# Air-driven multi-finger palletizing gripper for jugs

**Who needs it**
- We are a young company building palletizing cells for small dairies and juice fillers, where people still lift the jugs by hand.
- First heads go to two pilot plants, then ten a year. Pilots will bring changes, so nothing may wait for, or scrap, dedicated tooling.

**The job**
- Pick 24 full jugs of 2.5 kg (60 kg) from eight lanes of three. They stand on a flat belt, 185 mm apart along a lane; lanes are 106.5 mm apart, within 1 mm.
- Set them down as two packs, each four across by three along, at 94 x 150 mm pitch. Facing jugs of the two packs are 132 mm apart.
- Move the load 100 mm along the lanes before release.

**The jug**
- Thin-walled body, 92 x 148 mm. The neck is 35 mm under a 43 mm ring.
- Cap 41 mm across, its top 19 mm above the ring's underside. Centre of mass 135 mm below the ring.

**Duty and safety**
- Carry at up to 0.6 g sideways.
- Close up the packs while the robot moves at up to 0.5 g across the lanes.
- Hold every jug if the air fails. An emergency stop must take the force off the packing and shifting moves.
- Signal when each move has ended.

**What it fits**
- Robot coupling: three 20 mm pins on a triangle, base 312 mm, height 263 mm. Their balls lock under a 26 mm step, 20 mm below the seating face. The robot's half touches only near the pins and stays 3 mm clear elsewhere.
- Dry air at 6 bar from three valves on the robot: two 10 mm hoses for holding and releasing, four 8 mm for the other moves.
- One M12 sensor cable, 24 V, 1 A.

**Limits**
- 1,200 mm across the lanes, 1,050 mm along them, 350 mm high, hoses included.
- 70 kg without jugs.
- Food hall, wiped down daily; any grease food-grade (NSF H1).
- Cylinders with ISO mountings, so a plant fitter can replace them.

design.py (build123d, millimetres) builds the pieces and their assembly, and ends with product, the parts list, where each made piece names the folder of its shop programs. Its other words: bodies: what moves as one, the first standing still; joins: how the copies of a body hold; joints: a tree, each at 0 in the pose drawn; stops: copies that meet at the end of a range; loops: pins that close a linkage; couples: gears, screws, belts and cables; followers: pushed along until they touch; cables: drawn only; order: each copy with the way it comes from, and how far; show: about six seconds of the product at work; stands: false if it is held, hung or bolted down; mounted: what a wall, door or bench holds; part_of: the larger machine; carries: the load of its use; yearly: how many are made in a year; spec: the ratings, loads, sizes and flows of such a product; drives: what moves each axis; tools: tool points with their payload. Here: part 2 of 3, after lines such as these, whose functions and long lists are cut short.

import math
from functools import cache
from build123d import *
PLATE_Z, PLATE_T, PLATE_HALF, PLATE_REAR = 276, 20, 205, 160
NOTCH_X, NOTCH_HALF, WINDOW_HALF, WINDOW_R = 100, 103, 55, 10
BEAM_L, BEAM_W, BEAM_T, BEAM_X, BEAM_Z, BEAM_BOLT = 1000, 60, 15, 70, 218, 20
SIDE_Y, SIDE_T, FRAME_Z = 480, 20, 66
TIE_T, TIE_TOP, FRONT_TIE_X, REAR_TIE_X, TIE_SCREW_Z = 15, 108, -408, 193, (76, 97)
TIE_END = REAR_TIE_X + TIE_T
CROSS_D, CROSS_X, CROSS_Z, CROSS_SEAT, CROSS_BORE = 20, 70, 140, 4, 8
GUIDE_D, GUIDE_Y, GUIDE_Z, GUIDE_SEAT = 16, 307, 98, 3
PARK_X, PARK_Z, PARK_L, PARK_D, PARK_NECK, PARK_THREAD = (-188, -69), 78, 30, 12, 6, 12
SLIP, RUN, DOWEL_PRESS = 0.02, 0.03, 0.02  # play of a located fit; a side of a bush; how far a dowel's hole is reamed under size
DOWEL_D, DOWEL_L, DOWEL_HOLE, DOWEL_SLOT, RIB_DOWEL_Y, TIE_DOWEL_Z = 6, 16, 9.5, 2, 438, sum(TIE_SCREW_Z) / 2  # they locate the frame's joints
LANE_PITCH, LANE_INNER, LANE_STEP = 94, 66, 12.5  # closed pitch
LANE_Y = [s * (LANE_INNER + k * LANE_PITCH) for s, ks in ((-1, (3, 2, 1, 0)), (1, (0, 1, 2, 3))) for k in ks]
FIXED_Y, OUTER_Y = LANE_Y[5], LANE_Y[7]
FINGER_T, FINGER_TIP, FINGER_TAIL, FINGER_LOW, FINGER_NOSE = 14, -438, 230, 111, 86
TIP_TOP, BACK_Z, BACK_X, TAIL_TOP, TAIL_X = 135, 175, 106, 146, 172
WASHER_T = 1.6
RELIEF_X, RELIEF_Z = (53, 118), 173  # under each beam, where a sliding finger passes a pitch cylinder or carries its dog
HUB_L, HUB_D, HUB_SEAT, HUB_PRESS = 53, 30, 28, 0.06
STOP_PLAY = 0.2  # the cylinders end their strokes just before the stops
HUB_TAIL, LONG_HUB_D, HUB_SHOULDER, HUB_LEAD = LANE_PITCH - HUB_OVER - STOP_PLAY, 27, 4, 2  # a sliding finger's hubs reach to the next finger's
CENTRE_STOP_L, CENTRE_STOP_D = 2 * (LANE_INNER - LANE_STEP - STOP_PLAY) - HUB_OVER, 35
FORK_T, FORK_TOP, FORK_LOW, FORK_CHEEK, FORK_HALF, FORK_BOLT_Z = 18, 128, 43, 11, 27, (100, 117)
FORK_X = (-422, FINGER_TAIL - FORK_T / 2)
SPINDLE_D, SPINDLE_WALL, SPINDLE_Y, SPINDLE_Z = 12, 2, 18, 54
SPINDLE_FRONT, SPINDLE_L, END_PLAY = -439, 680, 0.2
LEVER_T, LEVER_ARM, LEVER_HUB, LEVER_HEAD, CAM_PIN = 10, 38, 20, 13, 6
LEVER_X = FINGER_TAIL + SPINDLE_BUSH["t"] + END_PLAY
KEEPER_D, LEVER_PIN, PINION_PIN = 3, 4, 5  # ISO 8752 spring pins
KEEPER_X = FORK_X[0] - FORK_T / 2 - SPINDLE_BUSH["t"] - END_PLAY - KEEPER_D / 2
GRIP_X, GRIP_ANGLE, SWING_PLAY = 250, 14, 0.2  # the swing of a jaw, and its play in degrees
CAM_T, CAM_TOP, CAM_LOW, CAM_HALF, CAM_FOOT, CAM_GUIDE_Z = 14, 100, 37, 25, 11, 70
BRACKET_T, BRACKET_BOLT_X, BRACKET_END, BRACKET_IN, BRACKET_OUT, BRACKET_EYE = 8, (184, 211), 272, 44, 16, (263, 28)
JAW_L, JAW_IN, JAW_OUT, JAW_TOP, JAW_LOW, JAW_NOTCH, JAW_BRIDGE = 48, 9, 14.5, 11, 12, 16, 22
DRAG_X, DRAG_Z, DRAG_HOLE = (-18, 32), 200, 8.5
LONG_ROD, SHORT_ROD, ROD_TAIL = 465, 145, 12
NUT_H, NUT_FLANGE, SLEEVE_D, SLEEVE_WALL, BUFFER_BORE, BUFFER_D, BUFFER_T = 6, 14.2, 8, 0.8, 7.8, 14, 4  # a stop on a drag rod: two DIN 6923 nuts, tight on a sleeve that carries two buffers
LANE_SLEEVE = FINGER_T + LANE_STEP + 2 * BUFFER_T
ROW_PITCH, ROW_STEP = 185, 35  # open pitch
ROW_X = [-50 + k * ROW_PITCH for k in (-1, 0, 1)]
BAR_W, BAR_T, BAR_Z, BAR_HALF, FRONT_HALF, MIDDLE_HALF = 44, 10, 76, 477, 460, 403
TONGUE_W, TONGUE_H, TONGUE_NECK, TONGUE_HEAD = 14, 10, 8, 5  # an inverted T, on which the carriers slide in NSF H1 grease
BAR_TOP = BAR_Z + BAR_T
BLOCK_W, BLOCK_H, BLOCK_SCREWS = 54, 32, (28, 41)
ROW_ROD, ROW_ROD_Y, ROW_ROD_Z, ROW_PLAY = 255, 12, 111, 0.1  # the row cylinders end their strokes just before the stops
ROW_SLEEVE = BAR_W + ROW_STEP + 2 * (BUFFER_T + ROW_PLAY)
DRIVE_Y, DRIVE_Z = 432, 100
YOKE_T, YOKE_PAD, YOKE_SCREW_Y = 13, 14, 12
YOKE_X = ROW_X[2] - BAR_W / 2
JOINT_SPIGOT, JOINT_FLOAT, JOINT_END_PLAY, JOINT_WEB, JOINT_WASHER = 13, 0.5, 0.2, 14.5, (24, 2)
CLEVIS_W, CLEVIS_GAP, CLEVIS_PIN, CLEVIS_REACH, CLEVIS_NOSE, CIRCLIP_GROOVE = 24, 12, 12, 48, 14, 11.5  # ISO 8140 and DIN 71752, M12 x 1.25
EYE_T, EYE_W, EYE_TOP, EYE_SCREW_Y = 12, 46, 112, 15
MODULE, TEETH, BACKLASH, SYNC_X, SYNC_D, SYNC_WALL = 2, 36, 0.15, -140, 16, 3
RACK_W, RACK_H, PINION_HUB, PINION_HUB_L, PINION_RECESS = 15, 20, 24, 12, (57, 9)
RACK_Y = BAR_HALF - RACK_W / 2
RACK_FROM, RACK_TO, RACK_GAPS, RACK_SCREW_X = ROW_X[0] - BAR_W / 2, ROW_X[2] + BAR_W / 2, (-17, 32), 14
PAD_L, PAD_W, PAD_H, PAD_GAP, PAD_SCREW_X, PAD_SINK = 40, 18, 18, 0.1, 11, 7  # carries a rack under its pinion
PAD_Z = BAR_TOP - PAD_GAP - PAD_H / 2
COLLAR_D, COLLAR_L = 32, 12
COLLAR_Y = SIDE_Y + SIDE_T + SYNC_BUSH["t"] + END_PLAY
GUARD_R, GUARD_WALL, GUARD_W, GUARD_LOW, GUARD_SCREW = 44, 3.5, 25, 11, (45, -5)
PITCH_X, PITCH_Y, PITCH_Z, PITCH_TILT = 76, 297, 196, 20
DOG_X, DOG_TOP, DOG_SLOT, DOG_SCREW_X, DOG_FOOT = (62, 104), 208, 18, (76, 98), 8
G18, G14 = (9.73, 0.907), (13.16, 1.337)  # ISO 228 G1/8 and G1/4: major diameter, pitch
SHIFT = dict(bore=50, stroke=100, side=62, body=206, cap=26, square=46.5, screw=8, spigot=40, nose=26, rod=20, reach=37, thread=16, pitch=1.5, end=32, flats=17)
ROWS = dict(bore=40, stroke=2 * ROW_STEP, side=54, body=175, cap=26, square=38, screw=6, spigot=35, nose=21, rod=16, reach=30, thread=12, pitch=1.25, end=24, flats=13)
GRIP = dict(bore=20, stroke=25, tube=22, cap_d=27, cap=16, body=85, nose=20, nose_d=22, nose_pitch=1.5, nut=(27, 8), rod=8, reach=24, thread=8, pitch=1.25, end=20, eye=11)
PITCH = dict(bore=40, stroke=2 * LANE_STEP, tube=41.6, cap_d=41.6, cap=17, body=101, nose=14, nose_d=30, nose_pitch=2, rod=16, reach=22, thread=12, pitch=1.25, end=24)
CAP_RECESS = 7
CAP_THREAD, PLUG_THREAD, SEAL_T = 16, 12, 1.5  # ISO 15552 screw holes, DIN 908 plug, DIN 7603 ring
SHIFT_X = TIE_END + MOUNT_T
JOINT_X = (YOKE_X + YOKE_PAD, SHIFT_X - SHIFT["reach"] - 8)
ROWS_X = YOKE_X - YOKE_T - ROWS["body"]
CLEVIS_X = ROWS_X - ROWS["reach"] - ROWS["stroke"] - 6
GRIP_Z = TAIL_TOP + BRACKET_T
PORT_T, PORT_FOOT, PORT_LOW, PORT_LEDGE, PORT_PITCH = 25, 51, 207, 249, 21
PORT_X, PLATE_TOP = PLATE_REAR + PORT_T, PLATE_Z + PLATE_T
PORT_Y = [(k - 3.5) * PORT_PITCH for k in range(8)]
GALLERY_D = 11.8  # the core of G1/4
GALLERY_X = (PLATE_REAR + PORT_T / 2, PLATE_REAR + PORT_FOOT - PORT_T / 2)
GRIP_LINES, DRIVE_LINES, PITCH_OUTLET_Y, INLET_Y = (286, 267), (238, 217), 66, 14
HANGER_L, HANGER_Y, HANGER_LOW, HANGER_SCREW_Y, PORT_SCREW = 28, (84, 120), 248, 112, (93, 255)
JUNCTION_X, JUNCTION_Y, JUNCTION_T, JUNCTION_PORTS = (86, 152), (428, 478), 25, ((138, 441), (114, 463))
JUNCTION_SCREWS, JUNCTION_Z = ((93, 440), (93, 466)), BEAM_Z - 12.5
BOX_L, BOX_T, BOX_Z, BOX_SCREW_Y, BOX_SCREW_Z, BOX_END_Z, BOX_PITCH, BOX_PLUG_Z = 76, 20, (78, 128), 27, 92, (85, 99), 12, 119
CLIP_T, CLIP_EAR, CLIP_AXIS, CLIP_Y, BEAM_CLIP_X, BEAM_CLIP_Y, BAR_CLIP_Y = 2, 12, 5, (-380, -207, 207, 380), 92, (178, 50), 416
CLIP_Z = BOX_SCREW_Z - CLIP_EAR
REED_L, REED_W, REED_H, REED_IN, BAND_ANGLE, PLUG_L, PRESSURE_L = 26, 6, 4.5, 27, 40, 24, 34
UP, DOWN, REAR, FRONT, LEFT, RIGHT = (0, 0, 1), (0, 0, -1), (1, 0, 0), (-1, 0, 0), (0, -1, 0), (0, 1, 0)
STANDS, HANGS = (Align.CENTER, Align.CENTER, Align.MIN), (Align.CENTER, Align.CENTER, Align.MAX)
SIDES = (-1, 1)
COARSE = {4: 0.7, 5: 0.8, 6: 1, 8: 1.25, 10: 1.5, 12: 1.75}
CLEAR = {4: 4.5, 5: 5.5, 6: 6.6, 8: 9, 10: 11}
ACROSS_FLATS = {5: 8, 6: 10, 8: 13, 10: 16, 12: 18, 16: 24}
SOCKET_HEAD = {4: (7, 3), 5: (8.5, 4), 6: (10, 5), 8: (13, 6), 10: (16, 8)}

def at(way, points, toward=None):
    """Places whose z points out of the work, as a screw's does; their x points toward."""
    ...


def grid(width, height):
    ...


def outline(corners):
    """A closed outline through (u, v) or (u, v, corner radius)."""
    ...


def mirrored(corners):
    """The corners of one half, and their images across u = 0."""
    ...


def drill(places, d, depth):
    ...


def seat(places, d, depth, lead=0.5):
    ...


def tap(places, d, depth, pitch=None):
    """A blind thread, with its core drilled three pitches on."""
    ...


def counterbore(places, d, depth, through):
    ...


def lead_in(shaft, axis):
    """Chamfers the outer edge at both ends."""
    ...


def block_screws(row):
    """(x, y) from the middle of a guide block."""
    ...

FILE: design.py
def make_rack_pad():
    """Its face z = 0 lies on a side plate; y points up."""
    with BuildPart() as pad:
        with BuildSketch():
            RectangleRounded(PAD_L, PAD_H, 2)
        extrude(amount=PAD_W)
        counterbore(at(UP, [(s * PAD_SCREW_X, 0, PAD_W) for s in SIDES]), 5, PAD_SINK, PAD_W)
    return pad.part


def make_pinion():
    """Involute teeth, one of them on +x; the hub stands on +z."""
    pitch_r, pressure = MODULE * TEETH / 2, math.radians(20)
    base, root, tip = pitch_r * math.cos(pressure), pitch_r - 1.25 * MODULE, pitch_r + MODULE
    involute = lambda angle: math.tan(angle) - angle
    half = lambda r: (math.pi * MODULE / 2 - BACKLASH) / (2 * pitch_r) + involute(pressure) - involute(math.acos(min(1, base / r)))
    with BuildPart() as pinion:
        with BuildSketch():
            with BuildLine():
                for k in range(TEETH):
                    point = lambda r, s, k=k: (r * math.cos(2 * math.pi * k / TEETH + s * half(r)), r * math.sin(2 * math.pi * k / TEETH + s * half(r)))
                    ThreePointArc(point(root, -1), point(pitch_r, -1), point(tip, -1))
                    ThreePointArc(point(tip, -1), point(tip, 0), point(tip, 1))
                    ThreePointArc(point(tip, 1), point(pitch_r, 1), point(root, 1))
                    ThreePointArc(point(root, 1), point(root, 0, k + 0.5), point(root, -1, k + 1))
            make_face()
        extrude(amount=-RACK_W)
        Cylinder(PINION_HUB / 2, PINION_HUB_L, align=STANDS)
        drill(at(DOWN, [(0, 0, -RACK_W)]), *PINION_RECESS)
        seat(at(UP, [(0, 0, PINION_HUB_L)]), SYNC_D + SLIP, PINION_HUB_L + RACK_W)
        drill(at(RIGHT, [(0, PINION_HUB / 2, PINION_HUB_L / 2)]), PINION_PIN, PINION_HUB)
    return pinion.part


def make_sync_shaft():
    with BuildPart() as shaft:
        Cylinder(SYNC_D / 2, 2 * (COLLAR_Y + COLLAR_L))
        Cylinder(SYNC_D / 2 - SYNC_WALL, 2 * (COLLAR_Y + COLLAR_L), mode=Mode.SUBTRACT)
        lead_in(shaft, Axis.Z)
        drill(at(RIGHT, [(0, SYNC_D / 2, s * (BAR_HALF - RACK_W - PINION_HUB_L / 2)) for s in SIDES]), PINION_PIN, SYNC_D)
    return shaft.part


def make_shaft_collar():
    with BuildPart() as collar:
        Cylinder(COLLAR_D / 2, COLLAR_L, align=STANDS)
        chamfer(collar.edges().group_by(Axis.Z)[-1], 1)
        seat(at(DOWN, [(0, 0, 0)]), SYNC_D + SLIP, COLLAR_L)
        drill(at(REAR, [(COLLAR_D / 2, 0, COLLAR_L / 2)]), 6, COLLAR_D / 2)
    return collar.part


def make_pinion_guard():
    """A hood, open below and toward the side plate, on which its face z = 0 lies; y points up."""
    ear, low = GUARD_SCREW[0] + 7.5, -GUARD_LOW
    with BuildPart() as guard:
        with BuildSketch() as hood:
            Circle(GUARD_R)
            with Locations((0, GUARD_SCREW[1])):
                RectangleRounded(2 * ear, 12, 1)
            with Locations((0, low - GUARD_R)):
                Rectangle(4 * GUARD_R, 2 * GUARD_R, mode=Mode.SUBTRACT)
            fillet([hood.vertices().sort_by_distance((s * GUARD_R, GUARD_SCREW[1] + 6, 0))[0] for s in SIDES], 6.5)
        extrude(amount=-GUARD_W)
        with BuildSketch():
            Circle(GUARD_R - GUARD_WALL)
            with Locations((0, -GUARD_R / 2)):
                Rectangle(2 * (GUARD_R - GUARD_WALL), GUARD_R)
        extrude(amount=GUARD_WALL - GUARD_W, mode=Mode.SUBTRACT)
        with BuildSketch():
            with Locations((0, -GUARD_R / 2)):
                SlotCenterToCenter(GUARD_R, PINION_HUB + 3, rotation=90)
        extrude(amount=-GUARD_W, mode=Mode.SUBTRACT)
        tap(at(UP, [(s * GUARD_SCREW[0], GUARD_SCREW[1], 0) for s in SIDES]), 4, 12)
    return guard.part


# ---------------------------------------------------------------- air distribution
def galleries():
    """(x, z) of the six galleries: jaws open and shut, gather and spread, shift out and in."""
    return [(GALLERY_X[0], z) for z in GRIP_LINES] + [(x, z) for x in GALLERY_X for z in DRIVE_LINES]


def make_port_block():
    foot = PLATE_REAR + PORT_FOOT
    with BuildPart() as block:
        with BuildSketch(Plane.XZ):
            Polygon((PLATE_REAR, PORT_LOW), (foot, PORT_LOW), (foot, PORT_LEDGE), (PORT_X, PORT_LEDGE), (PORT_X, PLATE_TOP), (PLATE_REAR, PLATE_TOP), align=None)
        extrude(amount=NOTCH_HALF, both=True)
        drill(at(RIGHT, [(x, NOTCH_HALF, z) for x, z in galleries()]), GALLERY_D, 2 * NOTCH_HALF)
        for s in SIDES:
            drill(at((0, s, 0), [(x, s * NOTCH_HALF, z) for x, z in galleries()]), G14[0], 14)
        for places in (at(REAR, [(PORT_X, y, z) for y in PORT_Y for z in GRIP_LINES]),
                       at(REAR, [(foot, s * INLET_Y, z) for s, z in zip(SIDES, DRIVE_LINES)]),
                       at(FRONT, [(PLATE_REAR, s * INLET_Y, z) for s, z in zip(SIDES, DRIVE_LINES)]),
                       at(FRONT, [(PLATE_REAR, s * PITCH_OUTLET_Y, z) for s in SIDES for z in DRIVE_LINES]),
                       at(FRONT, [(PLATE_REAR, 2 * PORT_PITCH, GRIP_LINES[1])])):
            drill(places, G18[0], 11)
            drill(places, 8.8, PORT_T / 2)
        drill(at(REAR, [(PORT_X, s * PORT_SCREW[0], PORT_SCREW[1]) for s in SIDES]), CLEAR[6], PORT_T)
    return block.part


def hanger_screw_x():
    return [PLATE_REAR - HANGER_L * k / 4 for k in (1, 3)]


def make_port_hanger():
    """Hangs under an ear of the mounting plate; turned over, it serves the other side."""
    high, (near, far) = PLATE_Z - HANGER_LOW, HANGER_Y
    with BuildPart() as hanger:
        with Locations((PLATE_REAR - HANGER_L / 2, (near + far) / 2, 0)):
            Box(HANGER_L, far - near, high)
        drill(at(UP, [(x, HANGER_SCREW_Y, high / 2) for x in hanger_screw_x()]), CLEAR[5], high)
        tap(at(REAR, [(PLATE_REAR, PORT_SCREW[0], s * (PORT_SCREW[1] - (PLATE_Z + HANGER_LOW) / 2)) for s in SIDES]), 6, 17)
    return hanger.part


def make_junction_block():
    """Turns two air lines through a right angle; turned over, it serves the other side."""
    (front, back), (inner, outer) = JUNCTION_X, JUNCTION_Y
    with BuildPart() as block:
        with Locations(((front + back) / 2, (inner + outer) / 2, 0)):
            Box(back - front, outer - inner, JUNCTION_T)
        for x, y in JUNCTION_PORTS:
            for places, reach in ((at(REAR, [(back, y, 0)]), back - x), (at(LEFT, [(x, inner, 0)]), y - inner)):
                drill(places, G18[0], 8)
                drill(places, 8.8, reach + 6)
        drill(at(UP, [(x, y, JUNCTION_T / 2) for x, y in JUNCTION_SCREWS]), CLEAR[5], JUNCTION_T)
    return block.part


# ---------------------------------------------------------------- bought parts
def hexagon(across, height, z=0):
    """A hexagon with its corners turned off, standing on z."""
    corner = across / math.sqrt(3)
    with BuildPart() as head:
        with BuildSketch(Plane.XY.offset(z)):
            RegularPolygon(corner, 6)
        extrude(amount=height)
        with Locations((0, 0, z)):
            Cone(across / 2 + height * math.sqrt(3) - 0.2, across / 2 - 0.2, height, align=STANDS, mode=Mode.INTERSECT)
    return head.part


def key_socket(across, depth, z):
    with BuildPart() as socket:
        with BuildSketch(Plane.XY.offset(z)):
            RegularPolygon(across / 2, 6, major_radius=False)
        extrude(amount=-depth)
    return socket.part


@cache
def make_fastener(standard, d, length=0):
    with BuildPart() as part:
        if standard in ("ISO4017", "ISO4762", "ISO10642", "ISO4026", "ROD"):
            Cylinder(d / 2, length, align=HANGS)
            chamfer(part.edges().group_by(Axis.Z)[0], 0.1 * d)
        if standard == "ISO4017":
            add(hexagon(ACROSS_FLATS[d], {5: 3.5, 6: 4, 8: 5.3}[d]))
        elif standard == "ISO4762":
            Cylinder(SOCKET_HEAD[d][0] / 2, d, align=STANDS)
            chamfer(part.edges().group_by(Axis.Z)[-1], 0.08 * d)
            add(key_socket(SOCKET_HEAD[d][1], 0.55 * d, d), mode=Mode.SUBTRACT)
        elif standard == "ISO10642":
            Cone(d / 2, 1.12 * d, 0.62 * d, align=HANGS)
            add(key_socket({4: 2.5, 5: 3, 8: 5, 10: 6}[d], 0.44 * d, 0), mode=Mode.SUBTRACT)
        elif standard == "ISO4026":
            add(key_socket(d / 2, 0.4 * d, 0), mode=Mode.SUBTRACT)
        elif standard in ("ISO8734", "ISO8752"):
            Cylinder(d / 2, length, align=STANDS)
            chamfer(part.edges().filter_by(GeomType.CIRCLE), 0.1 * d)
            if standard == "ISO8752":
                Cylinder(0.3 * d, length, align=STANDS, mode=Mode.SUBTRACT)
                with Locations((0, -d / 2, 0)):
                    Box(0.12 * d, d, length, align=STANDS, mode=Mode.SUBTRACT)
        elif standard == "ISO7089":
            Cylinder(d, WASHER_T, align=STANDS)
            Cylinder(d / 2 + 0.2, 4 * WASHER_T, mode=Mode.SUBTRACT)
        elif standard == "ISO4035":
            add(hexagon(ACROSS_FLATS[d], d / 2))
            Cylinder(d / 2, 2 * d, mode=Mode.SUBTRACT)
    return part.part


def make_stop_nut():
    with BuildPart() as nut:
        add(hexagon(ACROSS_FLATS[6], NUT_H))
        Cylinder(NUT_FLANGE / 2, 1.1, align=STANDS)
        with Locations((0, 0, 1.1)):
            Cone(NUT_FLANGE / 2, 4.5, 1, align=STANDS)
        Cylinder(3, 3 * NUT_H, mode=Mode.SUBTRACT)
    return nut.part


def make_nose_nut(c):
    with BuildPart() as nut:
        add(hexagon(*c["nut"]))
        Cylinder(c["nose_d"] / 2, 3 * c["nut"][1], mode=Mode.SUBTRACT)
    return nut.part


def make_washer(bore, od, t):
    with BuildPart() as washer:
        Cylinder(od / 2, t, align=STANDS)
        Cylinder(bore / 2, t, align=STANDS, mode=Mode.SUBTRACT)
    return washer.part


def make_plain_bush(bore, od, length, flange=0, t=0):
    """As pressed in; it goes down into its housing from z = 0."""
    with BuildPart() as bush:
        Cylinder(od / 2, length - t, align=HANGS)
        chamfer(bush.edges().group_by(Axis.Z)[0], 0.4)
        if flange:
            Cylinder(flange / 2, t, align=STANDS)
        for way, end in ((UP, t), (DOWN, t - length)):
            seat(at(way, [(0, 0, end)]), bore + 2 * RUN, length, 0.3)
    return bush.part


def make_profile_barrel(c):
    """ISO 15552 cylinder: its front face lies on z = 0, the rod points to +z, the ports to +y."""
    side = c["side"] - 1
    with BuildPart() as barrel:
        with BuildSketch(Plane.XY.offset(-c["cap"])):
            RectangleRounded(side, side, 7)
            with PolarLocations(side / 2, 4):
                with GridLocations(1, side * 0.45, 1, 2):
                    Circle(3.5, mode=Mode.SUBTRACT)  # flutes
                Rectangle(8, 6, mode=Mode.SUBTRACT)  # sensor slots
            Circle(c["bore"] / 2, mode=Mode.SUBTRACT)
        extrude(amount=2 * c["cap"] - c["body"])
    return barrel.part


def profile_ports(c):
    return -c["cap"] / 2, c["cap"] / 2 - c["body"]


def make_profile_cap(c, front):
    face, way, port = (0, UP, profile_ports(c)[0]) if front else (-c["body"], DOWN, profile_ports(c)[1])
    with BuildPart() as cap:
        with BuildSketch(Plane.XY.offset(port)):
            RectangleRounded(c["side"], c["side"], 6)
        extrude(amount=c["cap"] / 2, both=True)
        with Locations(*at(way, [(0, 0, face)])):
            Cylinder(c["spigot"] / 2 - 0.05, c["nose"] if front else 4, align=STANDS)
        screws = at(way, [(u, v, face) for u, v in grid(c["square"], c["square"])])
        head = c["screw"] + 4
        with Locations(*at(way, [(u, v, face) for u, v in grid(c["square"] + head, c["square"] + head)])):
            Box(2 * head + 3, 2 * head + 3, CAP_RECESS, align=HANGS, mode=Mode.SUBTRACT)
        with Locations(*screws), Locations((0, 0, -CAP_RECESS)):
            Cylinder(head / 2, CAP_RECESS - 2 * (not front), align=STANDS)  # the tie screws' tapped heads stand in recessed corners
        drill(screws, c["screw"], CAP_THREAD)
        if front:
            drill(at(UP, [(0, 0, c["nose"])]), c["rod"] + 0.1, c["nose"] + c["cap"])
        drill(at((0, 0, -way[2]), [(0, 0, face - way[2] * c["cap"])]), c["rod"] + 6, c["cap"] * 0.7)  # cushion chamber
        drill(at(RIGHT, [(0, c["side"] / 2, port)]), G14[0], 10)
        drill(at(RIGHT, [(0, c["side"] / 2, port)]), 7, c["side"] / 2)
        drill(at(RIGHT, [(c["side"] * 0.28, c["side"] / 2, port)]), 6, 1.5)  # cushion screw
    return cap.part


def make_piston_rod(c):
    """Drawn in."""
    low = c["cap"] - c["body"]
    with BuildPart() as rod:
        with Locations((0, 0, low)):
            Cylinder(c["bore"] / 2 - 0.05, c["body"] - 2 * c["cap"] - c["stroke"], align=STANDS)
            Cylinder(c["rod"] / 2, c["reach"] - low, align=STANDS)
        if "flats" in c:
            with Locations([(s * c["flats"], 0, c["reach"]) for s in SIDES]):
                Box(c["flats"], c["rod"], 7, align=HANGS, mode=Mode.SUBTRACT)
        with Locations((0, 0, c["reach"])):
            Cylinder(c["thread"] / 2, c["end"], align=STANDS)
        chamfer(rod.edges().group_by(Axis.Z)[-1], 0.8)
    return rod.part


def round_ports(c):
    return -c["cap"] / 2, c["cap"] / 2 - c["body"]


def make_round_body(c):
    """Round cylinder: the shoulder behind its nose lies on z = 0, the rod points to +z, the ports to +y."""
    with BuildPart() as body:
        with Locations([(0, 0, z) for z in round_ports(c)]):
            Cylinder(c["cap_d"] / 2, c["cap"])
        chamfer(body.edges().filter_by(GeomType.CIRCLE), 0.6)
        Cylinder(c["tube"] / 2, c["body"], align=HANGS)
        Cylinder(c["nose_d"] / 2, c["nose"], align=STANDS)
        if "eye" in c:
            with Locations((0, 0, -c["body"])):
                Cylinder(c["nose_d"] / 2, 2 * c["eye"] - 2, align=HANGS)
                with Locations([(s * 16, 0, -4) for s in SIDES]):
                    Box(16, c["nose_d"], 2 * c["eye"], align=HANGS, mode=Mode.SUBTRACT)
            drill(at(REAR, [(c["nose_d"] / 2, 0, -c["body"] - c["eye"])]), 8, c["nose_d"])
        drill(at(UP, [(0, 0, -c["cap"])]), c["bore"], c["body"] - 2 * c["cap"])
        drill(at(UP, [(0, 0, c["nose"])]), c["rod"] + 0.1, c["nose"] + c["cap"])
        drill(at(UP, [(0, 0, -4)]), c["rod"] + 4, c["body"] - 8)
        ports = at(RIGHT, [(0, c["cap_d"] / 2, z) for z in round_ports(c)])
        drill(ports, G18[0], 6.5)
        drill(ports, 4, c["cap_d"] / 2)
    return body.part


def make_clevis():
    """Its threaded end lies on z = 0, its pin runs along y."""
    root = CLEVIS_REACH / 2
    with BuildPart() as clevis:
        with BuildSketch(Plane.XZ):
            add(outline(mirrored([(CLEVIS_W / 2, root - 6), (CLEVIS_W / 2, CLEVIS_REACH + CLEVIS_NOSE, 9)])))
        extrude(amount=CLEVIS_W / 2, both=True)
        Cylinder(10, root, align=STANDS)
        with Locations((0, 0, root)):
            Box(CLEVIS_W, CLEVIS_GAP, CLEVIS_REACH, align=STANDS, mode=Mode.SUBTRACT)
        drill(at(DOWN, [(0, 0, 0)]), ROWS["thread"], root)
        drill(at(RIGHT, [(0, CLEVIS_W / 2, CLEVIS_REACH)]), CLEVIS_PIN, CLEVIS_W)
    return clevis.part


def make_clevis_pin():
    with BuildPart() as pin:
        Cylinder(CLEVIS_PIN / 2, CLEVIS_W + 4, align=HANGS)
        chamfer(pin.edges().group_by(Axis.Z)[0], 1)
        Cylinder(CLEVIS_PIN / 2 + 2.5, 2.5, align=STANDS)
        with BuildSketch(Plane.XY.offset(-CLEVIS_W - 0.1)):
            Circle(CLEVIS_PIN)
            Circle(CIRCLIP_GROOVE / 2, mode=Mode.SUBTRACT)
        extrude(amount=-1.1, mode=Mode.SUBTRACT)
    return pin.part


def make_circlip():
    """DIN 471, 12 x 1."""
    inner = CIRCLIP_GROOVE / 2
    with BuildPart() as ring:
        with BuildSketch():
            with Locations((0, 0.4)):
                Circle(inner + 1.4)
            with Locations((0, -inner - 0.5)):
                Rectangle(10, 5.6)
            Circle(inner + 3.3, mode=Mode.INTERSECT)
            Circle(inner, mode=Mode.SUBTRACT)
            with Locations((0, -inner)):
                Rectangle(3.3, 2 * inner, mode=Mode.SUBTRACT)
            with Locations([(s * 3.3, -6.5) for s in SIDES]):
                Circle(0.85, mode=Mode.SUBTRACT)
        extrude(amount=1)
    return ring.part


STRAIGHT = {8: (13.8, 18.5, 2.5), 10: (16.8, 21, 3)}  # by tube: body, its height, collar
ELBOW = {8: (15, 15, 21), 10: (18, 16.5, 24)}  # by tube: body, height of the tube's axis, reach
FITTINGS = {"Fitting": ("",), "Brass fitting": ("",), "Plastic fitting": (" stud", " body"), "Elbow": (" stud", " body"), "Metal elbow": (" stud", " body"),
            "Straight throttle": ("",), "Elbow throttle": (" stud", " body", " needle")}  # the parts of each kind, besides its collar
FITTING_H, PLASTIC_D, EXTENSION_L = {"Brass fitting": 14, "Straight throttle": 33.5}, 18, 18
THROTTLE_TOP, NEEDLE_Z = 25, 29
TUBE_GRIP, HOSE_GAP, STUD_L, TIE_W = 14, 0.2, {G18: 6, G14: 7}, 4.8


def stud(thread, across):
    with BuildPart() as part:
        add(hexagon(across, 5))
        Cylinder(thread[0] / 2, STUD_L[thread], align=HANGS)
        chamfer(part.edges().group_by(Axis.Z)[0], 0.5)
    return part.part


def tube_socket(thread, tube, high):
    drill(at(UP, [(0, 0, high)]), tube - 2, high + STUD_L[thread])
    drill(at(UP, [(0, 0, high)]), tube + 0.2, min(TUBE_GRIP, high - 1))


def make_straight_fitting(thread, tube):
    body, high, _ = STRAIGHT[tube]
    with BuildPart() as fitting:
        add(stud(thread, 14 if thread == G18 else 17))
        Cylinder(body / 2, high, align=STANDS)
        tube_socket(thread, tube, high)
    return fitting.part


def make_brass_fitting():
    """Round, and tightened by the hexagon in its bore."""
    with BuildPart() as fitting:
        Cylinder(G18[0] / 2, STUD_L[G18], align=HANGS)
        Cylinder(6, FITTING_H["Brass fitting"], align=STANDS)
        chamfer(fitting.edges().group_by(Axis.Z)[0], 0.5)
        tube_socket(G18, 8, FITTING_H["Brass fitting"])
    return fitting.part


def make_plastic_body():
    """Stands on a stud."""
    with BuildPart() as body:
        with Locations((0, 0, 5)):
            Cylinder(PLASTIC_D / 2, STRAIGHT[8][1] - 5, align=STANDS)
        fillet(body.edges().group_by(Axis.Z)[-1], 1.5)
        tube_socket(G18, 8, STRAIGHT[8][1])
    return body.part


def needle(z):
    """A throttle's lock nut and knob, standing on z."""
    with BuildPart() as screw:
        add(hexagon(7, 2.5, z))
        with Locations((0, 0, z)):
            Cylinder(2, 4, align=STANDS)
            with Locations((0, 0, 4)):
                Cylinder(3.5, 3, align=STANDS)
    return screw.part


def make_straight_throttle():
    """Its needle points to +x."""
    body, high = STRAIGHT[8][0], FITTING_H["Straight throttle"]
    with BuildPart() as throttle:
        add(stud(G18, 14))
        Cylinder(body / 2, high, align=STANDS)
        with Locations(*at(REAR, [(0, 0, NEEDLE_Z)])):
            Cylinder(4, body / 2 + 0.5, align=STANDS)
            add(needle(body / 2 + 0.5))
        tube_socket(G18, 8, high)
    return throttle.part


def make_throttle_body():
    with BuildPart() as body:
        add(make_elbow_body(8))
        with Locations((0, 0, THROTTLE_TOP)):
            Cylinder(ELBOW[8][0] / 2 - 1.5, THROTTLE_TOP - ELBOW[8][1] - 4.5, align=HANGS)
    return body.part


def make_throttle_needle():
    return needle(THROTTLE_TOP)


def make_extension():
    with BuildPart() as extension:
        add(stud(G14, 17))
        add(hexagon(17, EXTENSION_L))
        drill(at(UP, [(0, 0, EXTENSION_L)]), 8, EXTENSION_L + STUD_L[G14])
        drill(at(UP, [(0, 0, EXTENSION_L)]), G14[0], 11)
    return extension.part


def make_release_collar(tube):
    with BuildPart() as collar:
        Cylinder(STRAIGHT[tube][0] / 2 - 0.4, STRAIGHT[tube][2], align=STANDS)
        Cylinder(tube / 2 + 0.1, 10, mode=Mode.SUBTRACT)
    return collar.part


def make_elbow_stud(thread):
    with BuildPart() as part:
        add(stud(thread, 13 if thread == G18 else 16))
        Cylinder(2.8, 20, mode=Mode.SUBTRACT)
    return part.part


def make_elbow_body(tube):
    """Swivels on its stud; the tube comes in from +x."""
    body, high, reach = ELBOW[tube]
    with BuildPart() as elbow:
        with Locations((0, 0, 5)):
            Cylinder(body / 2 - 1, high - 5, align=STANDS)
        with Locations(*at(REAR, [(-body / 2, 0, high)])):
            Cylinder(body / 2, reach + body / 2, align=STANDS)
        fillet(elbow.faces().sort_by(Axis.X)[0].edges(), 0.9)
        drill(at(DOWN, [(0, 0, 5)]), 5.6, high - 5)
        drill(at(REAR, [(reach, 0, high)]), tube - 2, reach + 3.5)
        drill(at(REAR, [(reach, 0, high)]), tube + 0.2, TUBE_GRIP)
    return elbow.part


def make_screw_plug():
    with BuildPart() as plug:
        Cylinder(G14[0] / 2, PLUG_THREAD, align=HANGS)
        Cylinder(9, 3, align=STANDS)
        add(key_socket(6, 7, 3), mode=Mode.SUBTRACT)
    return plug.part


def make_hose_tie(tube):
    """Drawn round two hoses that run along z, side by side along x."""
    with BuildPart() as tie:
        with BuildSketch():
            SlotCenterToCenter(tube + HOSE_GAP, tube + 2.4)
            with Locations((tube + 3, 0)):
                Rectangle(5, 4.5)
            SlotCenterToCenter(tube + HOSE_GAP, tube, mode=Mode.SUBTRACT)
        extrude(amount=TIE_W / 2, both=True)
    return tie.part


def make_reed_switch():
    with BuildPart() as switch:
        Box(REED_L, REED_W, REED_H, align=STANDS)
    return switch.part


def make_switch_band():
    """Holds a reed switch on a pitch cylinder's tube, whose axis is z; the switch lies on +x."""
    radius = PITCH["tube"] / 2
    top = radius + REED_H
    touch = math.atan2(REED_W / 2, top) + math.acos(radius / math.hypot(REED_W / 2, top))
    with BuildPart() as band:
        with BuildSketch() as inside:
            with BuildLine():
                ends = [(radius * math.cos(touch), s * radius * math.sin(touch)) for s in SIDES]
                Polyline(ends[0], (top, -REED_W / 2), (top, REED_W / 2), ends[1])
                ThreePointArc(ends[1], (-radius, 0), ends[0])
            held = make_face()
            offset(amount=0.6)
            add(held, mode=Mode.SUBTRACT)
        extrude(inside.sketch, amount=3, both=True)
    return band.part


def make_pressure_switch():
    with BuildPart() as switch:
        add(stud(G18, 17))
        Cylinder(8, PRESSURE_L, align=STANDS)
        chamfer(switch.edges().group_by(Axis.Z)[-1], 1.5)
    return switch.part


SENSOR_PORTS = [((0, s, 0), (REAR_TIE_X - BOX_T / 2, s * BOX_L / 2, z)) for s in SIDES for z in BOX_END_Z] + [(UP, (REAR_TIE_X - BOX_T / 2, (k - 2.5) * BOX_PITCH, BOX_Z[1])) for k in range(6)]
SPARE_PORT = SENSOR_PORTS[6]


def make_sensor_box():
    with BuildPart() as box:
        with Locations((REAR_TIE_X - BOX_T / 2, 0, BOX_Z[0])):
            Box(BOX_T, BOX_L, BOX_Z[1] - BOX_Z[0], align=STANDS)
        fillet(box.edges().filter_by(Axis.X), 1.5)
        with Locations(*at(REAR, [(REAR_TIE_X, 0, BOX_PLUG_Z)])):
            Cylinder(6, 16, align=STANDS)  # M12 plug for the robot's cable, reached from behind over the tie
        drill(at(REAR, [(REAR_TIE_X + 16, 0, BOX_PLUG_Z)]), 9, 8)
        for way, point in SENSOR_PORTS:
            drill(at(way, [point]), 8, 6)
        drill(at(FRONT, [(REAR_TIE_X - BOX_T, s * BOX_SCREW_Y, BOX_SCREW_Z) for s in SIDES]), CLEAR[4], BOX_T)
    return box.part


def make_sensor_plug():
    with BuildPart() as plug:
        Cylinder(4, 5, align=HANGS)
        Cylinder(5, 9, align=STANDS)
        Cone(4.5, 3, PLUG_L, align=STANDS)
    return plug.part


def make_socket_cap():
    with BuildPart() as cap:
        Cylinder(4, 5, align=HANGS)
        Cylinder(5, 4, align=STANDS)
    return cap.part


def make_cable_clip():
    """Screwed down by its ear, on -y; two cables run through along x."""
    with BuildPart() as clip:
        Box(8, 12, 9, align=STANDS)
        with Locations((0, 0, CLIP_AXIS)):
            Box(8, 8.4, 4.4, mode=Mode.SUBTRACT)
        with BuildSketch():
            SlotCenterPoint((0, -CLIP_EAR / 2), (0, -CLIP_EAR), 8)
        extrude(amount=CLIP_T)
        drill(at(UP, [(0, -CLIP_EAR, CLIP_T)]), CLEAR[4], CLIP_T)
    return clip.part


# ---------------------------------------------------------------- where each copy stands, in the order of assembly
# Every screw is set with thread locker: medium strength in metal, a grade for plastics in cams and guards. Bushes and spring pins are drawn as they are once pressed in.
PLACES, BODIES, JOINS, CABLES, HARDWARE = {}, {"frame": []}, [], [], {}
KINDS = {"ISO4017": "Bolt", "ISO4762": "Cap screw", "ISO10642": "Countersunk screw", "ISO4026": "Set screw", "ROD": "Drag rod", "ISO8734": "Dowel pin", "ISO8752": "Spring pin", "ISO7089": "Washer", "ISO4035": "Lock nut"}


def back(way):
    return tuple(-v for v in way)


def frame(origin, z, y):
    return Plane(origin=origin, x_dir=Vector(y).cross(Vector(z)), z_dir=z).location


def copies(name, body, *places):
    """Enters copies of a piece, and gives their names."""
    first = len(PLACES.setdefault(name, []))
    PLACES[name] += places
    names = [f"{name}-{k + 1}" for k in range(first, first + len(places))]
    BODIES.setdefault(body, []).extend(names)
    return names


def put(names, way, travel):
    return {"put": names, "from": list(way), "travel": travel}


def group(name, steps, way, travel):
    """Built aside, then put in along way, or along two moves."""
    return [{"group": name, "steps": steps}, {"put": ["@" + name], "path": [way, travel]} if isinstance(travel, tuple) else put(["@" + name], way, travel)]


def join(how, names, other):
    JOINS.extend([name, other, how] for name in names)
    return names


def hardware(standard, d, length, body, places, pitch=None):
    size = ("" if KINDS[standard].endswith("pin") else "M") + "x".join(str(v) for v in (d, length or pitch) if v)
    HARDWARE[f"{KINDS[standard]} {size}"] = standard, size, d, length
    return copies(f"{KINDS[standard]} {size}", body, *places)


def screws(standard, d, length, body, way, points):
    return put(hardware(standard, d, length, body, at(way, points)), way, length + 2)


def washered_bolts(length, points):
    return [put(hardware("ISO7089", 8, 0, "frame", at(UP, points)), UP, 10), screws("ISO4017", 8, length, "frame", UP, [(x, y, z + WASHER_T) for x, y, z in points])]


def pin(d, length, body, way, end, into, standard="ISO8752"):
    """Driven in until its outer end lies at end."""
    return put(join("press", hardware(standard, d, length, body, at(back(way), [end])), into), way, length + 2)


def dowels(way, points, into):
    """Pressed half way into the face at each point."""
    return [pin(DOWEL_D, DOWEL_L, "frame", way, Vector(point) + Vector(way) * DOWEL_L / 2, into, "ISO8734") for point in points]


def stop_nut(body, way, point, end, travel):
    """Points its way, and is run on from the given end of its rod."""
    return put(copies("Stop nut M6", body, *at(way, [point])), end, travel)


def drag_stop(body, sleeve, length, middle, end, reach, both=True):
    """Far nut, sleeve, far buffer (if both), near buffer and near nut, threaded on from the end of the rod, which lies reach from the middle."""
    half = length / 2
    parts = [("Stop nut M6", -1, -half), (sleeve, 1, -half), *[("Stop buffer", 1, -half)] * both, ("Stop buffer", 1, half - BUFFER_T), ("Stop nut M6", 1, half)]
    steps = [put(copies(name, body, *at(Vector(end) * s, [Vector(middle) + Vector(end) * u])), end, round(reach - u + NUT_H + 2)) for name, s, u in parts]
    for buffer in steps[2:-1]:
        join("press", buffer["put"], steps[1]["put"][0])
    return steps


def clips(body, way, points, toward):
    """Cable clips, and the screws in their ears."""
    places = at(way, points, toward)
    return [put(copies("Cable clip", body, *places), way, 20), screws("ISO4762", 4, 10, body, way, [(place * Pos(0, -CLIP_EAR, CLIP_T)).position for place in places])]


def reed_switches(body, way, points, toward, holder):
    return put(join("clamp", copies("Reed switch", body, *at(way, points, toward)), holder), way, 10)


def lock_nut(c, body, way, point):
    return put(hardware("ISO4035", c["thread"], 0, body, at(way, [point]), None if c["pitch"] == COARSE.get(c["thread"]) else c["pitch"]), way, c["end"] + 2)


def bush(name, body, way, point, into):
    return put(join("press", copies(name, body, *at(way, [point])), into), way, 20)


def fitting(body, thread, tube, way, point, toward=None, flats=None, kind=None):
    """Screws in a push-in fitting or a throttle, an elbow if toward is given. Gives the step, and where its hose starts."""
    kind, size = kind or ("Elbow" if toward else "Fitting"), f"G{'1-8' if thread == G18 else '1-4'} {tube}"
    place = Plane(origin=point, x_dir=toward or flats, z_dir=way).location
    face = place * (Plane(origin=(ELBOW[tube][2], 0, ELBOW[tube][1]), z_dir=REAR).location if toward else Pos(0, 0, FITTING_H.get(kind, STRAIGHT[tube][1])))
    names = [name for part in FITTINGS[kind] for name in copies(f"{kind}{part} {size}", body, place)] + copies(f"{kind} collar {size}", body, face)
    return put(names, way, 10), (body, face.position, Plane(face).z_dir)


def fittings(*made):
    return [step for step, _ in made], [mouth for _, mouth in made]


# ---- lanes: 3 and 6 are bolted to the beams, the others slide on the cross shafts
LANES = range(1, len(LANE_Y) + 1)
FIXED_LANES = (3, 6)
LANE, FINGERS, GRIP_MOUTHS, JAWS, CARRIERS, LEVER_PINS = {}, {}, {}, {}, {}, {}


def lane_body(k):
    return "frame" if k in FIXED_LANES else f"lane {k}"


def spindle_body(k, s):
    return f"spindle {k}{'ab'[s > 0]}"


def jaw_unit(k, y):
    """Two forks, two spindles, and three carriers with two jaws each."""
    body, steps, forks = lane_body(k), [], []
    for x, way in zip(FORK_X, (FRONT, REAR)):
        forks += copies("Fork", body, Pos(x, y, 0))
        steps.append([put(forks[-1:], way, 40), *[bush("Spindle bush", body, way, (x + way[0] * FORK_T / 2, y + s * SPINDLE_Y, SPINDLE_Z), forks[-1]) for s in SIDES]])
    (front, steps), ends = steps, []
    steps.append(pin(CAM_PIN, 40, body, REAR, (LEVER_X + 24, y, CAM_GUIDE_Z), forks[1], "ISO8734"))
    for s in SIDES:
        spindle, out, axis = spindle_body(k, s), (0, s, 0), y + s * SPINDLE_Y
        tube = copies("Spindle", spindle, Pos(0, axis, SPINDLE_Z))
        lever = copies("Lever", spindle, Pos(LEVER_X, axis, SPINDLE_Z))
        LEVER_PINS[k, s] = pin(CAM_PIN, 24, spindle, REAR, (LEVER_X + 24, axis, SPINDLE_Z + LEVER_ARM), lever[0], "ISO8734")
        steps += group(spindle, [put(tube, UP, 20), put(lever, REAR, 20), pin(LEVER_PIN, LEVER_HUB, spindle, out, (LEVER_X + LEVER_T / 2, axis + s * LEVER_HUB / 2, SPINDLE_Z), lever[0]),
                                 LEVER_PINS[k, s]], REAR, SPINDLE_L)
        steps.append(put(join("glue", copies("Feather key", spindle, Pos(0, axis, SPINDLE_Z)), tube[0]), DOWN, 10))
        ends.append(pin(KEEPER_D, 16, spindle, out, (KEEPER_X, axis + s * 8, SPINDLE_Z), tube[0]))
    for row, x in reversed(list(enumerate(ROW_X))):
        carrier = f"carrier {k}{row + 1}"
        CARRIERS[k, row] = carrier, put(copies("Carrier", carrier, Pos(x, y, 0)), UP, 20)
        pair = [CARRIERS[k, row][1]]
        for s in SIDES:
            name = JAWS[k, s, row] = f"jaw {k}{'ab'[s > 0]}{row + 1}"
            pair.append(put(copies("Jaw", name, Pos(x, y + s * SPINDLE_Y, SPINDLE_Z) * Rot(0, 0, 90 - 90 * s)), (0, s, 0), 30))
        steps += group(f"jaw pair {k}{row + 1}", pair, FRONT, x + JAW_L - SPINDLE_FRONT)
    return [*steps, *group(f"front fork {k}", front, FRONT, 40), *ends]

def grip_unit(k, y):
    """The bracket with its cylinder and cam."""
    body, cam, place = lane_body(k), f"cam {k}", frame((GRIP_X, y, GRIP_Z), DOWN, REAR)
    cylinder = copies("Grip cylinder", body, place) + copies("Grip piston rod", cam, place * Pos(0, 0, GRIP["stroke"]))
    low, high = [(GRIP_X + GRIP["cap_d"] / 2, y, GRIP_Z - z) for z in round_ports(GRIP)]
    ports, GRIP_MOUTHS[k] = fittings(fitting(body, G18, 8, REAR, low, flats=RIGHT), fitting(body, G18, 8, REAR, high, DOWN))
    bracket = copies("Cylinder bracket", body, Pos(0, y, TAIL_TOP) if y < 0 else Pos(0, y, GRIP_Z) * Rot(180, 0, 0))
    return [put(cylinder, UP, 20), *ports, put(bracket, DOWN, 80), put(copies("Nose nut", body, *at(DOWN, [(GRIP_X, y, TAIL_TOP)])), DOWN, 70),
            lock_nut(GRIP, cam, DOWN, (GRIP_X, y, CAM_TOP + GRIP["thread"] / 2)), put(copies("Cam", cam, Pos(GRIP_X, y, 0)), DOWN, 20)]  # the rod's thread sets the jaws' gap; the nut locks it


for k, y in zip(LANES, LANE_Y):
    body = lane_body(k)
    finger = FINGERS[k] = copies("Fixed finger" if k in FIXED_LANES else "Finger", body, Pos(0, y, 0))
    steps = [put(finger, UP, 20)]
    name, tail = ("Hub", 0) if k in FIXED_LANES else ("Long hub", HUB_TAIL)
    toward = 1 if y <= math.copysign(FIXED_Y, y) else -1  # a tail points to the fixed finger of its group
    for x in (-CROSS_X, CROSS_X):
        hub = join("press", copies(name, body, *at((0, toward, 0), [(x, y, CROSS_Z)])), finger[0])
        steps += [put(hub, (0, -toward, 0), HUB_L + tail), *[bush("Hub bush", body, (0, s, 0), (x, y + s * (HUB_L / 2 + tail * (s == toward)), CROSS_Z), hub[0]) for s in SIDES]]
    steps += group(f"jaws {k}", jaw_unit(k, y), DOWN, 50)
    steps.append(screws("ISO4017", 6, 35, body, LEFT, [(x, y - FINGER_T / 2 - FORK_CHEEK, z) for x in FORK_X for z in FORK_BOLT_Z]))
    steps += group(f"grip {k}", grip_unit(k, y), REAR, 70)
    steps.append(screws("ISO4017", 6, 20, body, UP, [(x, y, GRIP_Z) for x in BRACKET_BOLT_X]))
    LANE[k] = steps


def lane(s, n):
    """The nth lane from the middle, on side s."""
    return 4 + n if s > 0 else 5 - n


def drag_nut(body, x, k, s, travel):
    """A nut that clamps a rod in finger k, on its side s; it is run on from +y if travel is positive."""
    return stop_nut(body, (0, s, 0), (x, LANE_Y[k - 1] + s * FINGER_T / 2, DRAG_Z), RIGHT if travel > 0 else LEFT, abs(travel))


def lane_stop(body, x, k, lost, rod_end, both=True):
    """A stop in finger k, whose lost motion lies on the side of lost, threaded on from the rod's end."""
    middle = LANE_Y[k - 1] + lost
    return drag_stop(body, "Lane sleeve", LANE_SLEEVE, (x, middle, DRAG_Z), RIGHT if rod_end > middle else LEFT, abs(rod_end - middle), both)


# Each outer finger's long rod drags the third finger of its own side and the first of the other; a short rod in each fixed finger stops the third.
LONG_X, OUTER, REACH = dict(zip(SIDES, DRAG_X)), {s: lane_body(lane(s, 4)) for s in SIDES}, OUTER_Y + FINGER_T / 2 + ROD_TAIL
SHORT_END, LONG_END = FIXED_Y - FINGER_T / 2 - ROD_TAIL + SHORT_ROD, LONG_ROD - REACH
LONG_RODS = {s: screws("ROD", 6, LONG_ROD, OUTER[s], (0, s, 0), [(LONG_X[s], s * REACH, DRAG_Z)]) for s in SIDES}
INNER_STOP = {s: lane_stop(OUTER[s], LONG_X[s], lane(-s, 1), -s * LANE_STEP / 2, -s * LONG_END) for s in SIDES}
THIRD_STOP = {s: lane_stop(OUTER[s], LONG_X[s], lane(s, 3), -s * LANE_STEP / 2, REACH if s > 0 else LONG_END) for s in SIDES}
LIMIT_STOP = {s: lane_stop("frame", LONG_X[-s], lane(s, 3), s * (LANE_STEP / 2 + STOP_PLAY), s * SHORT_END, both=False) for s in SIDES}
for s in SIDES:
    k = lane(s, 2)
    LANE[k] += [screws("ROD", 6, SHORT_ROD, "frame", (0, s, 0), [(LONG_X[-s], s * SHORT_END, DRAG_Z)]),
                drag_nut("frame", LONG_X[-s], k, s, s * SHORT_ROD), drag_nut("frame", LONG_X[-s], k, -s, -s * 20), *LIMIT_STOP[s][:2]]
    k, x, y = lane(s, 4), -s * PITCH_X, s * OUTER_Y
    LANE[k] += [put(copies("Pitch dog", OUTER[s], Pos(x, y, PITCH_Z) * Rot(0, 0, 90 + 90 * s)), UP, 20),
                screws("ISO4762", 5, 16, OUTER[s], UP, [(-s * x, y, RELIEF_Z + DOG_FOOT) for x in DOG_SCREW_X])]
LANE[1] += [LONG_RODS[-1], drag_nut(OUTER[-1], LONG_X[-1], 1, 1, LONG_ROD), drag_nut(OUTER[-1], LONG_X[-1], 1, -1, -20)]
LANE[4] += [*group("right long rod", [LONG_RODS[1], *INNER_STOP[1][:3]], RIGHT, 50), *INNER_STOP[1][3:]]

# ---- the guide blocks of one side, on their drag rods: the front row's rod drags the middle row, the rear row's rod stops it
ROW_BODIES = ("front row", "middle row", "rear row")
GUIDES, STAY_STOP = {}, {}
for s in SIDES:
    y, blocks = s * GUIDE_Y, []
    for name, body, x in zip(("Guide block", "Middle guide block", "Guide block"), ROW_BODIES, ROW_X):
        block = copies(name, body, Pos(x, y, BAR_TOP))
        blocks.append([put(block, UP, 20), *[bush("Guide bush", body, way, (x + way[0] * BAR_W / 2, y, GUIDE_Z), block[0]) for way in (FRONT, REAR)]])
    steps = blocks[1]
    for row, way in ((0, FRONT), (2, REAR)):
        body, axis, tail, middle = ROW_BODIES[row], y - way[0] * s * ROW_ROD_Y, ROW_X[row] + way[0] * (BAR_W / 2 + ROD_TAIL), ROW_X[1] + way[0] * ROW_STEP / 2
        stop = STAY_STOP[s] = drag_stop(body, "Row sleeve", ROW_SLEEVE, (middle, axis, ROW_ROD_Z), back(way), ROW_ROD - abs(tail - middle))
        inner, outer = [stop_nut(body, side, (ROW_X[row] + side[0] * BAR_W / 2, axis, ROW_ROD_Z), way, 70) for side in (back(way), way)]
        steps += [*group(f"{body} rod {s}", [screws("ROD", 6, ROW_ROD, body, way, [(tail, axis, ROW_ROD_Z)]), *stop[:3]], way, 70), *stop[3:],
                  inner, *group(f"{body} block {s}", blocks[row], way, 80), outer]
    GUIDES[s] = [*group(f"row guides {s}", steps, RIGHT, SIDE_Y + BLOCK_W - y), put(copies("Guide rod", "frame", *at(REAR, [(REAR_TIE_X + GUIDE_SEAT, y, GUIDE_Z)])), FRONT, 650),
                 screws("ISO10642", 8, 25, "frame", REAR, [(TIE_END, y, GUIDE_Z)])]


# ---- the frame comes first, open on the right
def side_plate(s):
    """A side plate with all that is fitted to it, and its screws into the cross shafts and into the ties."""
    out, face, inward = (0, s, 0), s * (SIDE_Y + SIDE_T), (0, -s, 0)
    plate = copies(f"{'Right' if s > 0 else 'Left'} side plate", "frame", Pos(0, s * SIDE_Y, 0))
    steps = [put(plate, UP, 20), bush("Sync bush", "frame", out, (SYNC_X, face, CROSS_Z), plate[0]), put(copies("Parking pin", "frame", *at(out, [(x, face, PARK_Z) for x in PARK_X])), out, 20),
             *dowels(UP, [(u * BEAM_X, s * (SIDE_Y + SIDE_T / 2), BEAM_Z) for u in SIDES], plate[0]), put(copies("Rack pad", "frame", frame((SYNC_X, s * SIDE_Y, PAD_Z), inward, UP)), inward, 20),
             screws("ISO4762", 5, 20, "frame", inward, [(SYNC_X + u * PAD_SCREW_X, s * (SIDE_Y - PAD_W + PAD_SINK), PAD_Z) for u in SIDES])]
    return steps, [screws("ISO10642", 10, 35, "frame", out, [(u * CROSS_X, face, CROSS_Z) for u in SIDES]),
                   screws("ISO10642", 5, 30, "frame", out, [(x + TIE_T / 2, face, z) for x in (FRONT_TIE_X, REAR_TIE_X) for z in TIE_SCREW_Z])]


ORDER, (SHAFT_SCREWS, TIE_SCREWS) = side_plate(-1)
ORDER += [put(copies("Cross shaft", "frame", *at(RIGHT, [(u * CROSS_X, 0, CROSS_Z) for u in SIDES])), RIGHT, 20), SHAFT_SCREWS]
for name, x in (("Front tie", FRONT_TIE_X), ("Rear tie", REAR_TIE_X)):
    tie = copies(name, "frame", Pos(x, 0, 0))
    steps = [put(tie, UP, 20), *[step for s in SIDES for step in dowels((0, s, 0), [(x + TIE_T / 2, s * SIDE_Y, TIE_DOWEL_Z)], tie[0])]]
    ORDER += group(name.lower(), steps + (clips("frame", FRONT, [(x, y, CLIP_Z) for y in CLIP_Y], RIGHT) if x > 0 else []), RIGHT, 20)
ORDER.append(TIE_SCREWS)

# ---- lanes and stops are threaded on from the right, over both cross shafts and both ties
steps = [put(copies("Sensor box", "frame", Pos()), UP, 20), *[put(copies("Socket cap" if port == SPARE_PORT else "Sensor plug", "frame", *at(port[0], port[1:])), port[0], 8) for port in SENSOR_PORTS]]
SENSOR_BOX = [*group("sensor box", steps, (0, 30, 0), (0, 0, 120)), screws("ISO4762", 4, 30, "frame", FRONT, [(REAR_TIE_X - BOX_T, s * BOX_SCREW_Y, BOX_SCREW_Z) for s in SIDES])]
BEFORE = {2: [*GUIDES[-1], *THIRD_STOP[-1][:3]], 7: THIRD_STOP[1][:3], 8: [*GUIDES[1], drag_nut(OUTER[1], LONG_X[1], 8, -1, 40)],
          5: [put(copies("Centre stop", "frame", frame((CROSS_X, 0, CROSS_Z), RIGHT, REAR)), RIGHT, SIDE_Y + CENTRE_STOP_L),
              screws("ISO4026", 6, 8, "frame", UP, [(CROSS_X, 0, CROSS_Z + CROSS_D / 2 + 8)]), *SENSOR_BOX, *INNER_STOP[-1][:3]]}
AFTER = {2: THIRD_STOP[-1][3:], 3: LIMIT_STOP[-1][2:], 5: INNER_STOP[-1][3:], 7: THIRD_STOP[1][3:] + LIMIT_STOP[1][2:], 8: [drag_nut(OUTER[1], LONG_X[1], 8, 1, 20)]}
for k, y in zip(LANES, LANE_Y):
    ORDER += [*BEFORE.get(k, ()), *group(f"lane unit {k}", LANE[k], RIGHT, SIDE_Y + LANE_PITCH - y), *AFTER.get(k, ())]


# ---- the three row bars and their cylinders
def reed_places(c, front, y):
    """In the barrel's lower slot, at both ends of the piston's stroke."""
    return [(front + x, y, DRIVE_Z - c["side"] / 2 + REED_H) for x in (c["cap"] + REED_IN, c["body"] - c["cap"] - REED_IN)]


ROW_MOUTHS, SHIFT_MOUTHS, ROW_DRIVES = {}, {}, {}
SHIFT_REEDS, ROW_REEDS = reed_places(SHIFT, SHIFT_X, -DRIVE_Y), reed_places(ROWS, ROWS_X, DRIVE_Y)
for s in SIDES:
    y, out = s * DRIVE_Y, (0, s, 0)
    place = frame((SHIFT_X, y, DRIVE_Z), FRONT, out)
    cylinder = [c for part in ("barrel", "front cap", "rear cap") for c in copies(f"Shift cylinder {part}", "frame", place)] + copies("Shift piston rod", "rear row", place)
    ports, SHIFT_MOUTHS[s] = fittings(*[fitting("frame", G14, 10, out, (SHIFT_X - z, y + s * SHIFT["side"] / 2, DRIVE_Z), way) for z, way in zip(profile_ports(SHIFT), (REAR, FRONT if s > 0 else (1, 0, 1)))])
    ports += [reed_switches("frame", DOWN, SHIFT_REEDS, REAR, cylinder[0])] if s < 0 else []
    ORDER += group(f"shift drive {s}", [put(cylinder, UP, 20), *ports, put(copies("Cylinder mount", "frame", Pos(SHIFT_X, y, DRIVE_Z)), FRONT, 80),
                                        lock_nut(SHIFT, "rear row", FRONT, (JOINT_X[1] + SHIFT["thread"] / 2, y, DRIVE_Z))], REAR, 120)
    ORDER.append(screws("ISO4762", 8, 40, "frame", FRONT, [(REAR_TIE_X, y + u, DRIVE_Z + v) for u, v in grid(SHIFT["square"], SHIFT["square"])]))
for s in SIDES:
    y, out = s * DRIVE_Y, (0, s, 0)
    place, port_z = frame((ROWS_X, y, DRIVE_Z), FRONT, DOWN), DRIVE_Z - ROWS["side"] / 2
    cylinder = [c for part in ("barrel", "front cap", "rear cap") for c in copies(f"Row cylinder {part}", "rear row", place)] + copies("Row piston rod", "front row", place * Pos(0, 0, ROWS["stroke"]))
    ports, ROW_MOUTHS[s] = fittings(*[fitting("rear row", G14, 8, DOWN, (ROWS_X - z, y, port_z), (4, s, 0), kind="Elbow throttle") for z in profile_ports(ROWS)])
    ports += [reed_switches("rear row", DOWN, ROW_REEDS, REAR, cylinder[0])] if s > 0 else []
    corners = [(y + u, DRIVE_Z + v) for u, v in grid(ROWS["square"], ROWS["square"])]
    pin_x, washer_x = CLEVIS_X - CLEVIS_REACH, JOINT_X[0] - JOINT_WEB - JOINT_END_PLAY
    steps = [put(copies("Yoke", "rear row", Pos(YOKE_X, y, DRIVE_Z)), UP, 20), put(copies("Floating joint", "rear row", *at(REAR, [(JOINT_X[0], y, DRIVE_Z)], RIGHT)), REAR, 20),
             put(copies("Large washer", "rear row", *at(FRONT, [(washer_x, y, DRIVE_Z)])), FRONT, 20), screws("ISO4017", 8, 16, "rear row", FRONT, [(washer_x - JOINT_WASHER[1], y, DRIVE_Z)]),
             put(cylinder, FRONT, 20), *ports,
             screws("ISO4762", 6, 35, "rear row", REAR, [(YOKE_X + YOKE_PAD - 6.5, *c) for c in corners if c[1] > DRIVE_Z]),
             screws("ISO4762", 6, 20, "rear row", REAR, [(YOKE_X - 6.5, *c) for c in corners if c[1] < DRIVE_Z]),
             lock_nut(ROWS, "front row", FRONT, (CLEVIS_X + ROWS["thread"] / 2, y, DRIVE_Z)), put(copies("Clevis", "front row", frame((CLEVIS_X, y, DRIVE_Z), FRONT, out)), FRONT, 20),
             put(copies("Eye block", "front row", Pos(pin_x, y, DRIVE_Z)), FRONT, 30), put(copies("Clevis pin", "front row", *at(out, [(pin_x, y + s * CLEVIS_W / 2, DRIVE_Z)])), out, 30),
             put(copies("Circlip", "front row", frame((pin_x, y - s * (CLEVIS_W / 2 + 0.15), DRIVE_Z), back(out), DOWN)), back(out), 10)]
    ROW_DRIVES[s] = group(f"row drive {s}", steps, (-28, 0, 0), (0, 100, 0) if s > 0 else (0, 0, -100))
ORDER += ROW_DRIVES[-1]
for row, (name, body, x) in enumerate(zip(("Front bar", "Middle bar", "Rear bar"), ROW_BODIES, ROW_X)):  # the blocks already ride on the fixed guide rods, and are tightened where these put them
    ORDER += [put(copies(name, body, Pos(x, 0, BAR_Z)), RIGHT, 2 * SIDE_Y), screws("ISO4762", 5, 40, body, UP, [(x + u, s * GUIDE_Y + v, BAR_TOP + BLOCK_H) for s in SIDES for u, v in block_screws(row)])]
ORDER += [*ROW_DRIVES[1], *clips("rear row", DOWN, [(ROW_X[2], BAR_CLIP_Y, BAR_Z - TONGUE_H)], REAR)]
for s in SIDES:
    y, rack = s * DRIVE_Y, copies("Rack", "rear row", Pos(0, s * RACK_Y, BAR_TOP))
    ORDER += [screws("ISO4762", 6, 20, "rear row", DOWN, [(YOKE_X + YOKE_PAD / 2, y + u * YOKE_SCREW_Y, BAR_Z) for u in SIDES]),
              screws("ISO4762", 6, 35, "front row", UP, [(ROW_X[0] + (EYE_T - BAR_W) / 2, y + u * EYE_SCREW_Y, EYE_TOP) for u in SIDES]),
              put(rack, RIGHT, 40) if s > 0 else {"put": rack, "path": [(0, 0, TIE_TOP + 1 - BAR_TOP), (FRONT_TIE_X - REAR_TIE_X, 0, 0)]},
              screws("ISO4762", 6, 20, "rear row", DOWN, [(ROW_X[2] + u * RACK_SCREW_X, s * RACK_Y, BAR_Z) for u in SIDES])]

# ---- the synchronising shaft goes in, and the right side plate closes the frame
PINIONS = copies("Pinion", "sync shaft", *[place for s in SIDES for place in at((0, -s, 0), [(SYNC_X, s * (BAR_HALF - RACK_W), CROSS_Z)], DOWN)])
steps, fixings = side_plate(1)
ORDER += [put(PINIONS[:1], UP, 80), put(copies("Sync shaft", "sync shaft", *at(RIGHT, [(SYNC_X, 0, CROSS_Z)], DOWN)), RIGHT, 2 * (COLLAR_Y + COLLAR_L)), put(PINIONS[1:], RIGHT, 80),
          *[pin(PINION_PIN, PINION_HUB, "sync shaft", FRONT, (SYNC_X - PINION_HUB / 2, s * (BAR_HALF - RACK_W - PINION_HUB_L / 2), CROSS_Z), pinion) for s, pinion in zip(SIDES, PINIONS)],
          *group("right side", steps, RIGHT, 60), *fixings]
for s in SIDES:
    out, face = (0, s, 0), s * (SIDE_Y + SIDE_T)
    ORDER += [put(copies("Shaft collar", "sync shaft", *at(out, [(SYNC_X, s * COLLAR_Y, CROSS_Z)], UP)), out, 20),
              screws("ISO4026", 6, 8, "sync shaft", UP, [(SYNC_X, s * (COLLAR_Y + COLLAR_L / 2), CROSS_Z + COLLAR_D / 2)]),
              put(copies("Pinion guard", "frame", frame((SYNC_X, s * SIDE_Y, CROSS_Z), out, UP)), UP, 60),
              screws("ISO10642", 4, 30, "frame", out, [(SYNC_X + u * GUARD_SCREW[0], face, CROSS_Z + GUARD_SCREW[1]) for u in SIDES])]

# ---- each beam takes a pitch drive, whose spool drops into its dog as the beam goes on
PITCH_MOUTHS, PITCH_REEDS, PITCH_DRIVES, JUNCTION_IN, JUNCTION_OUT = {}, {}, {}, {}, {}
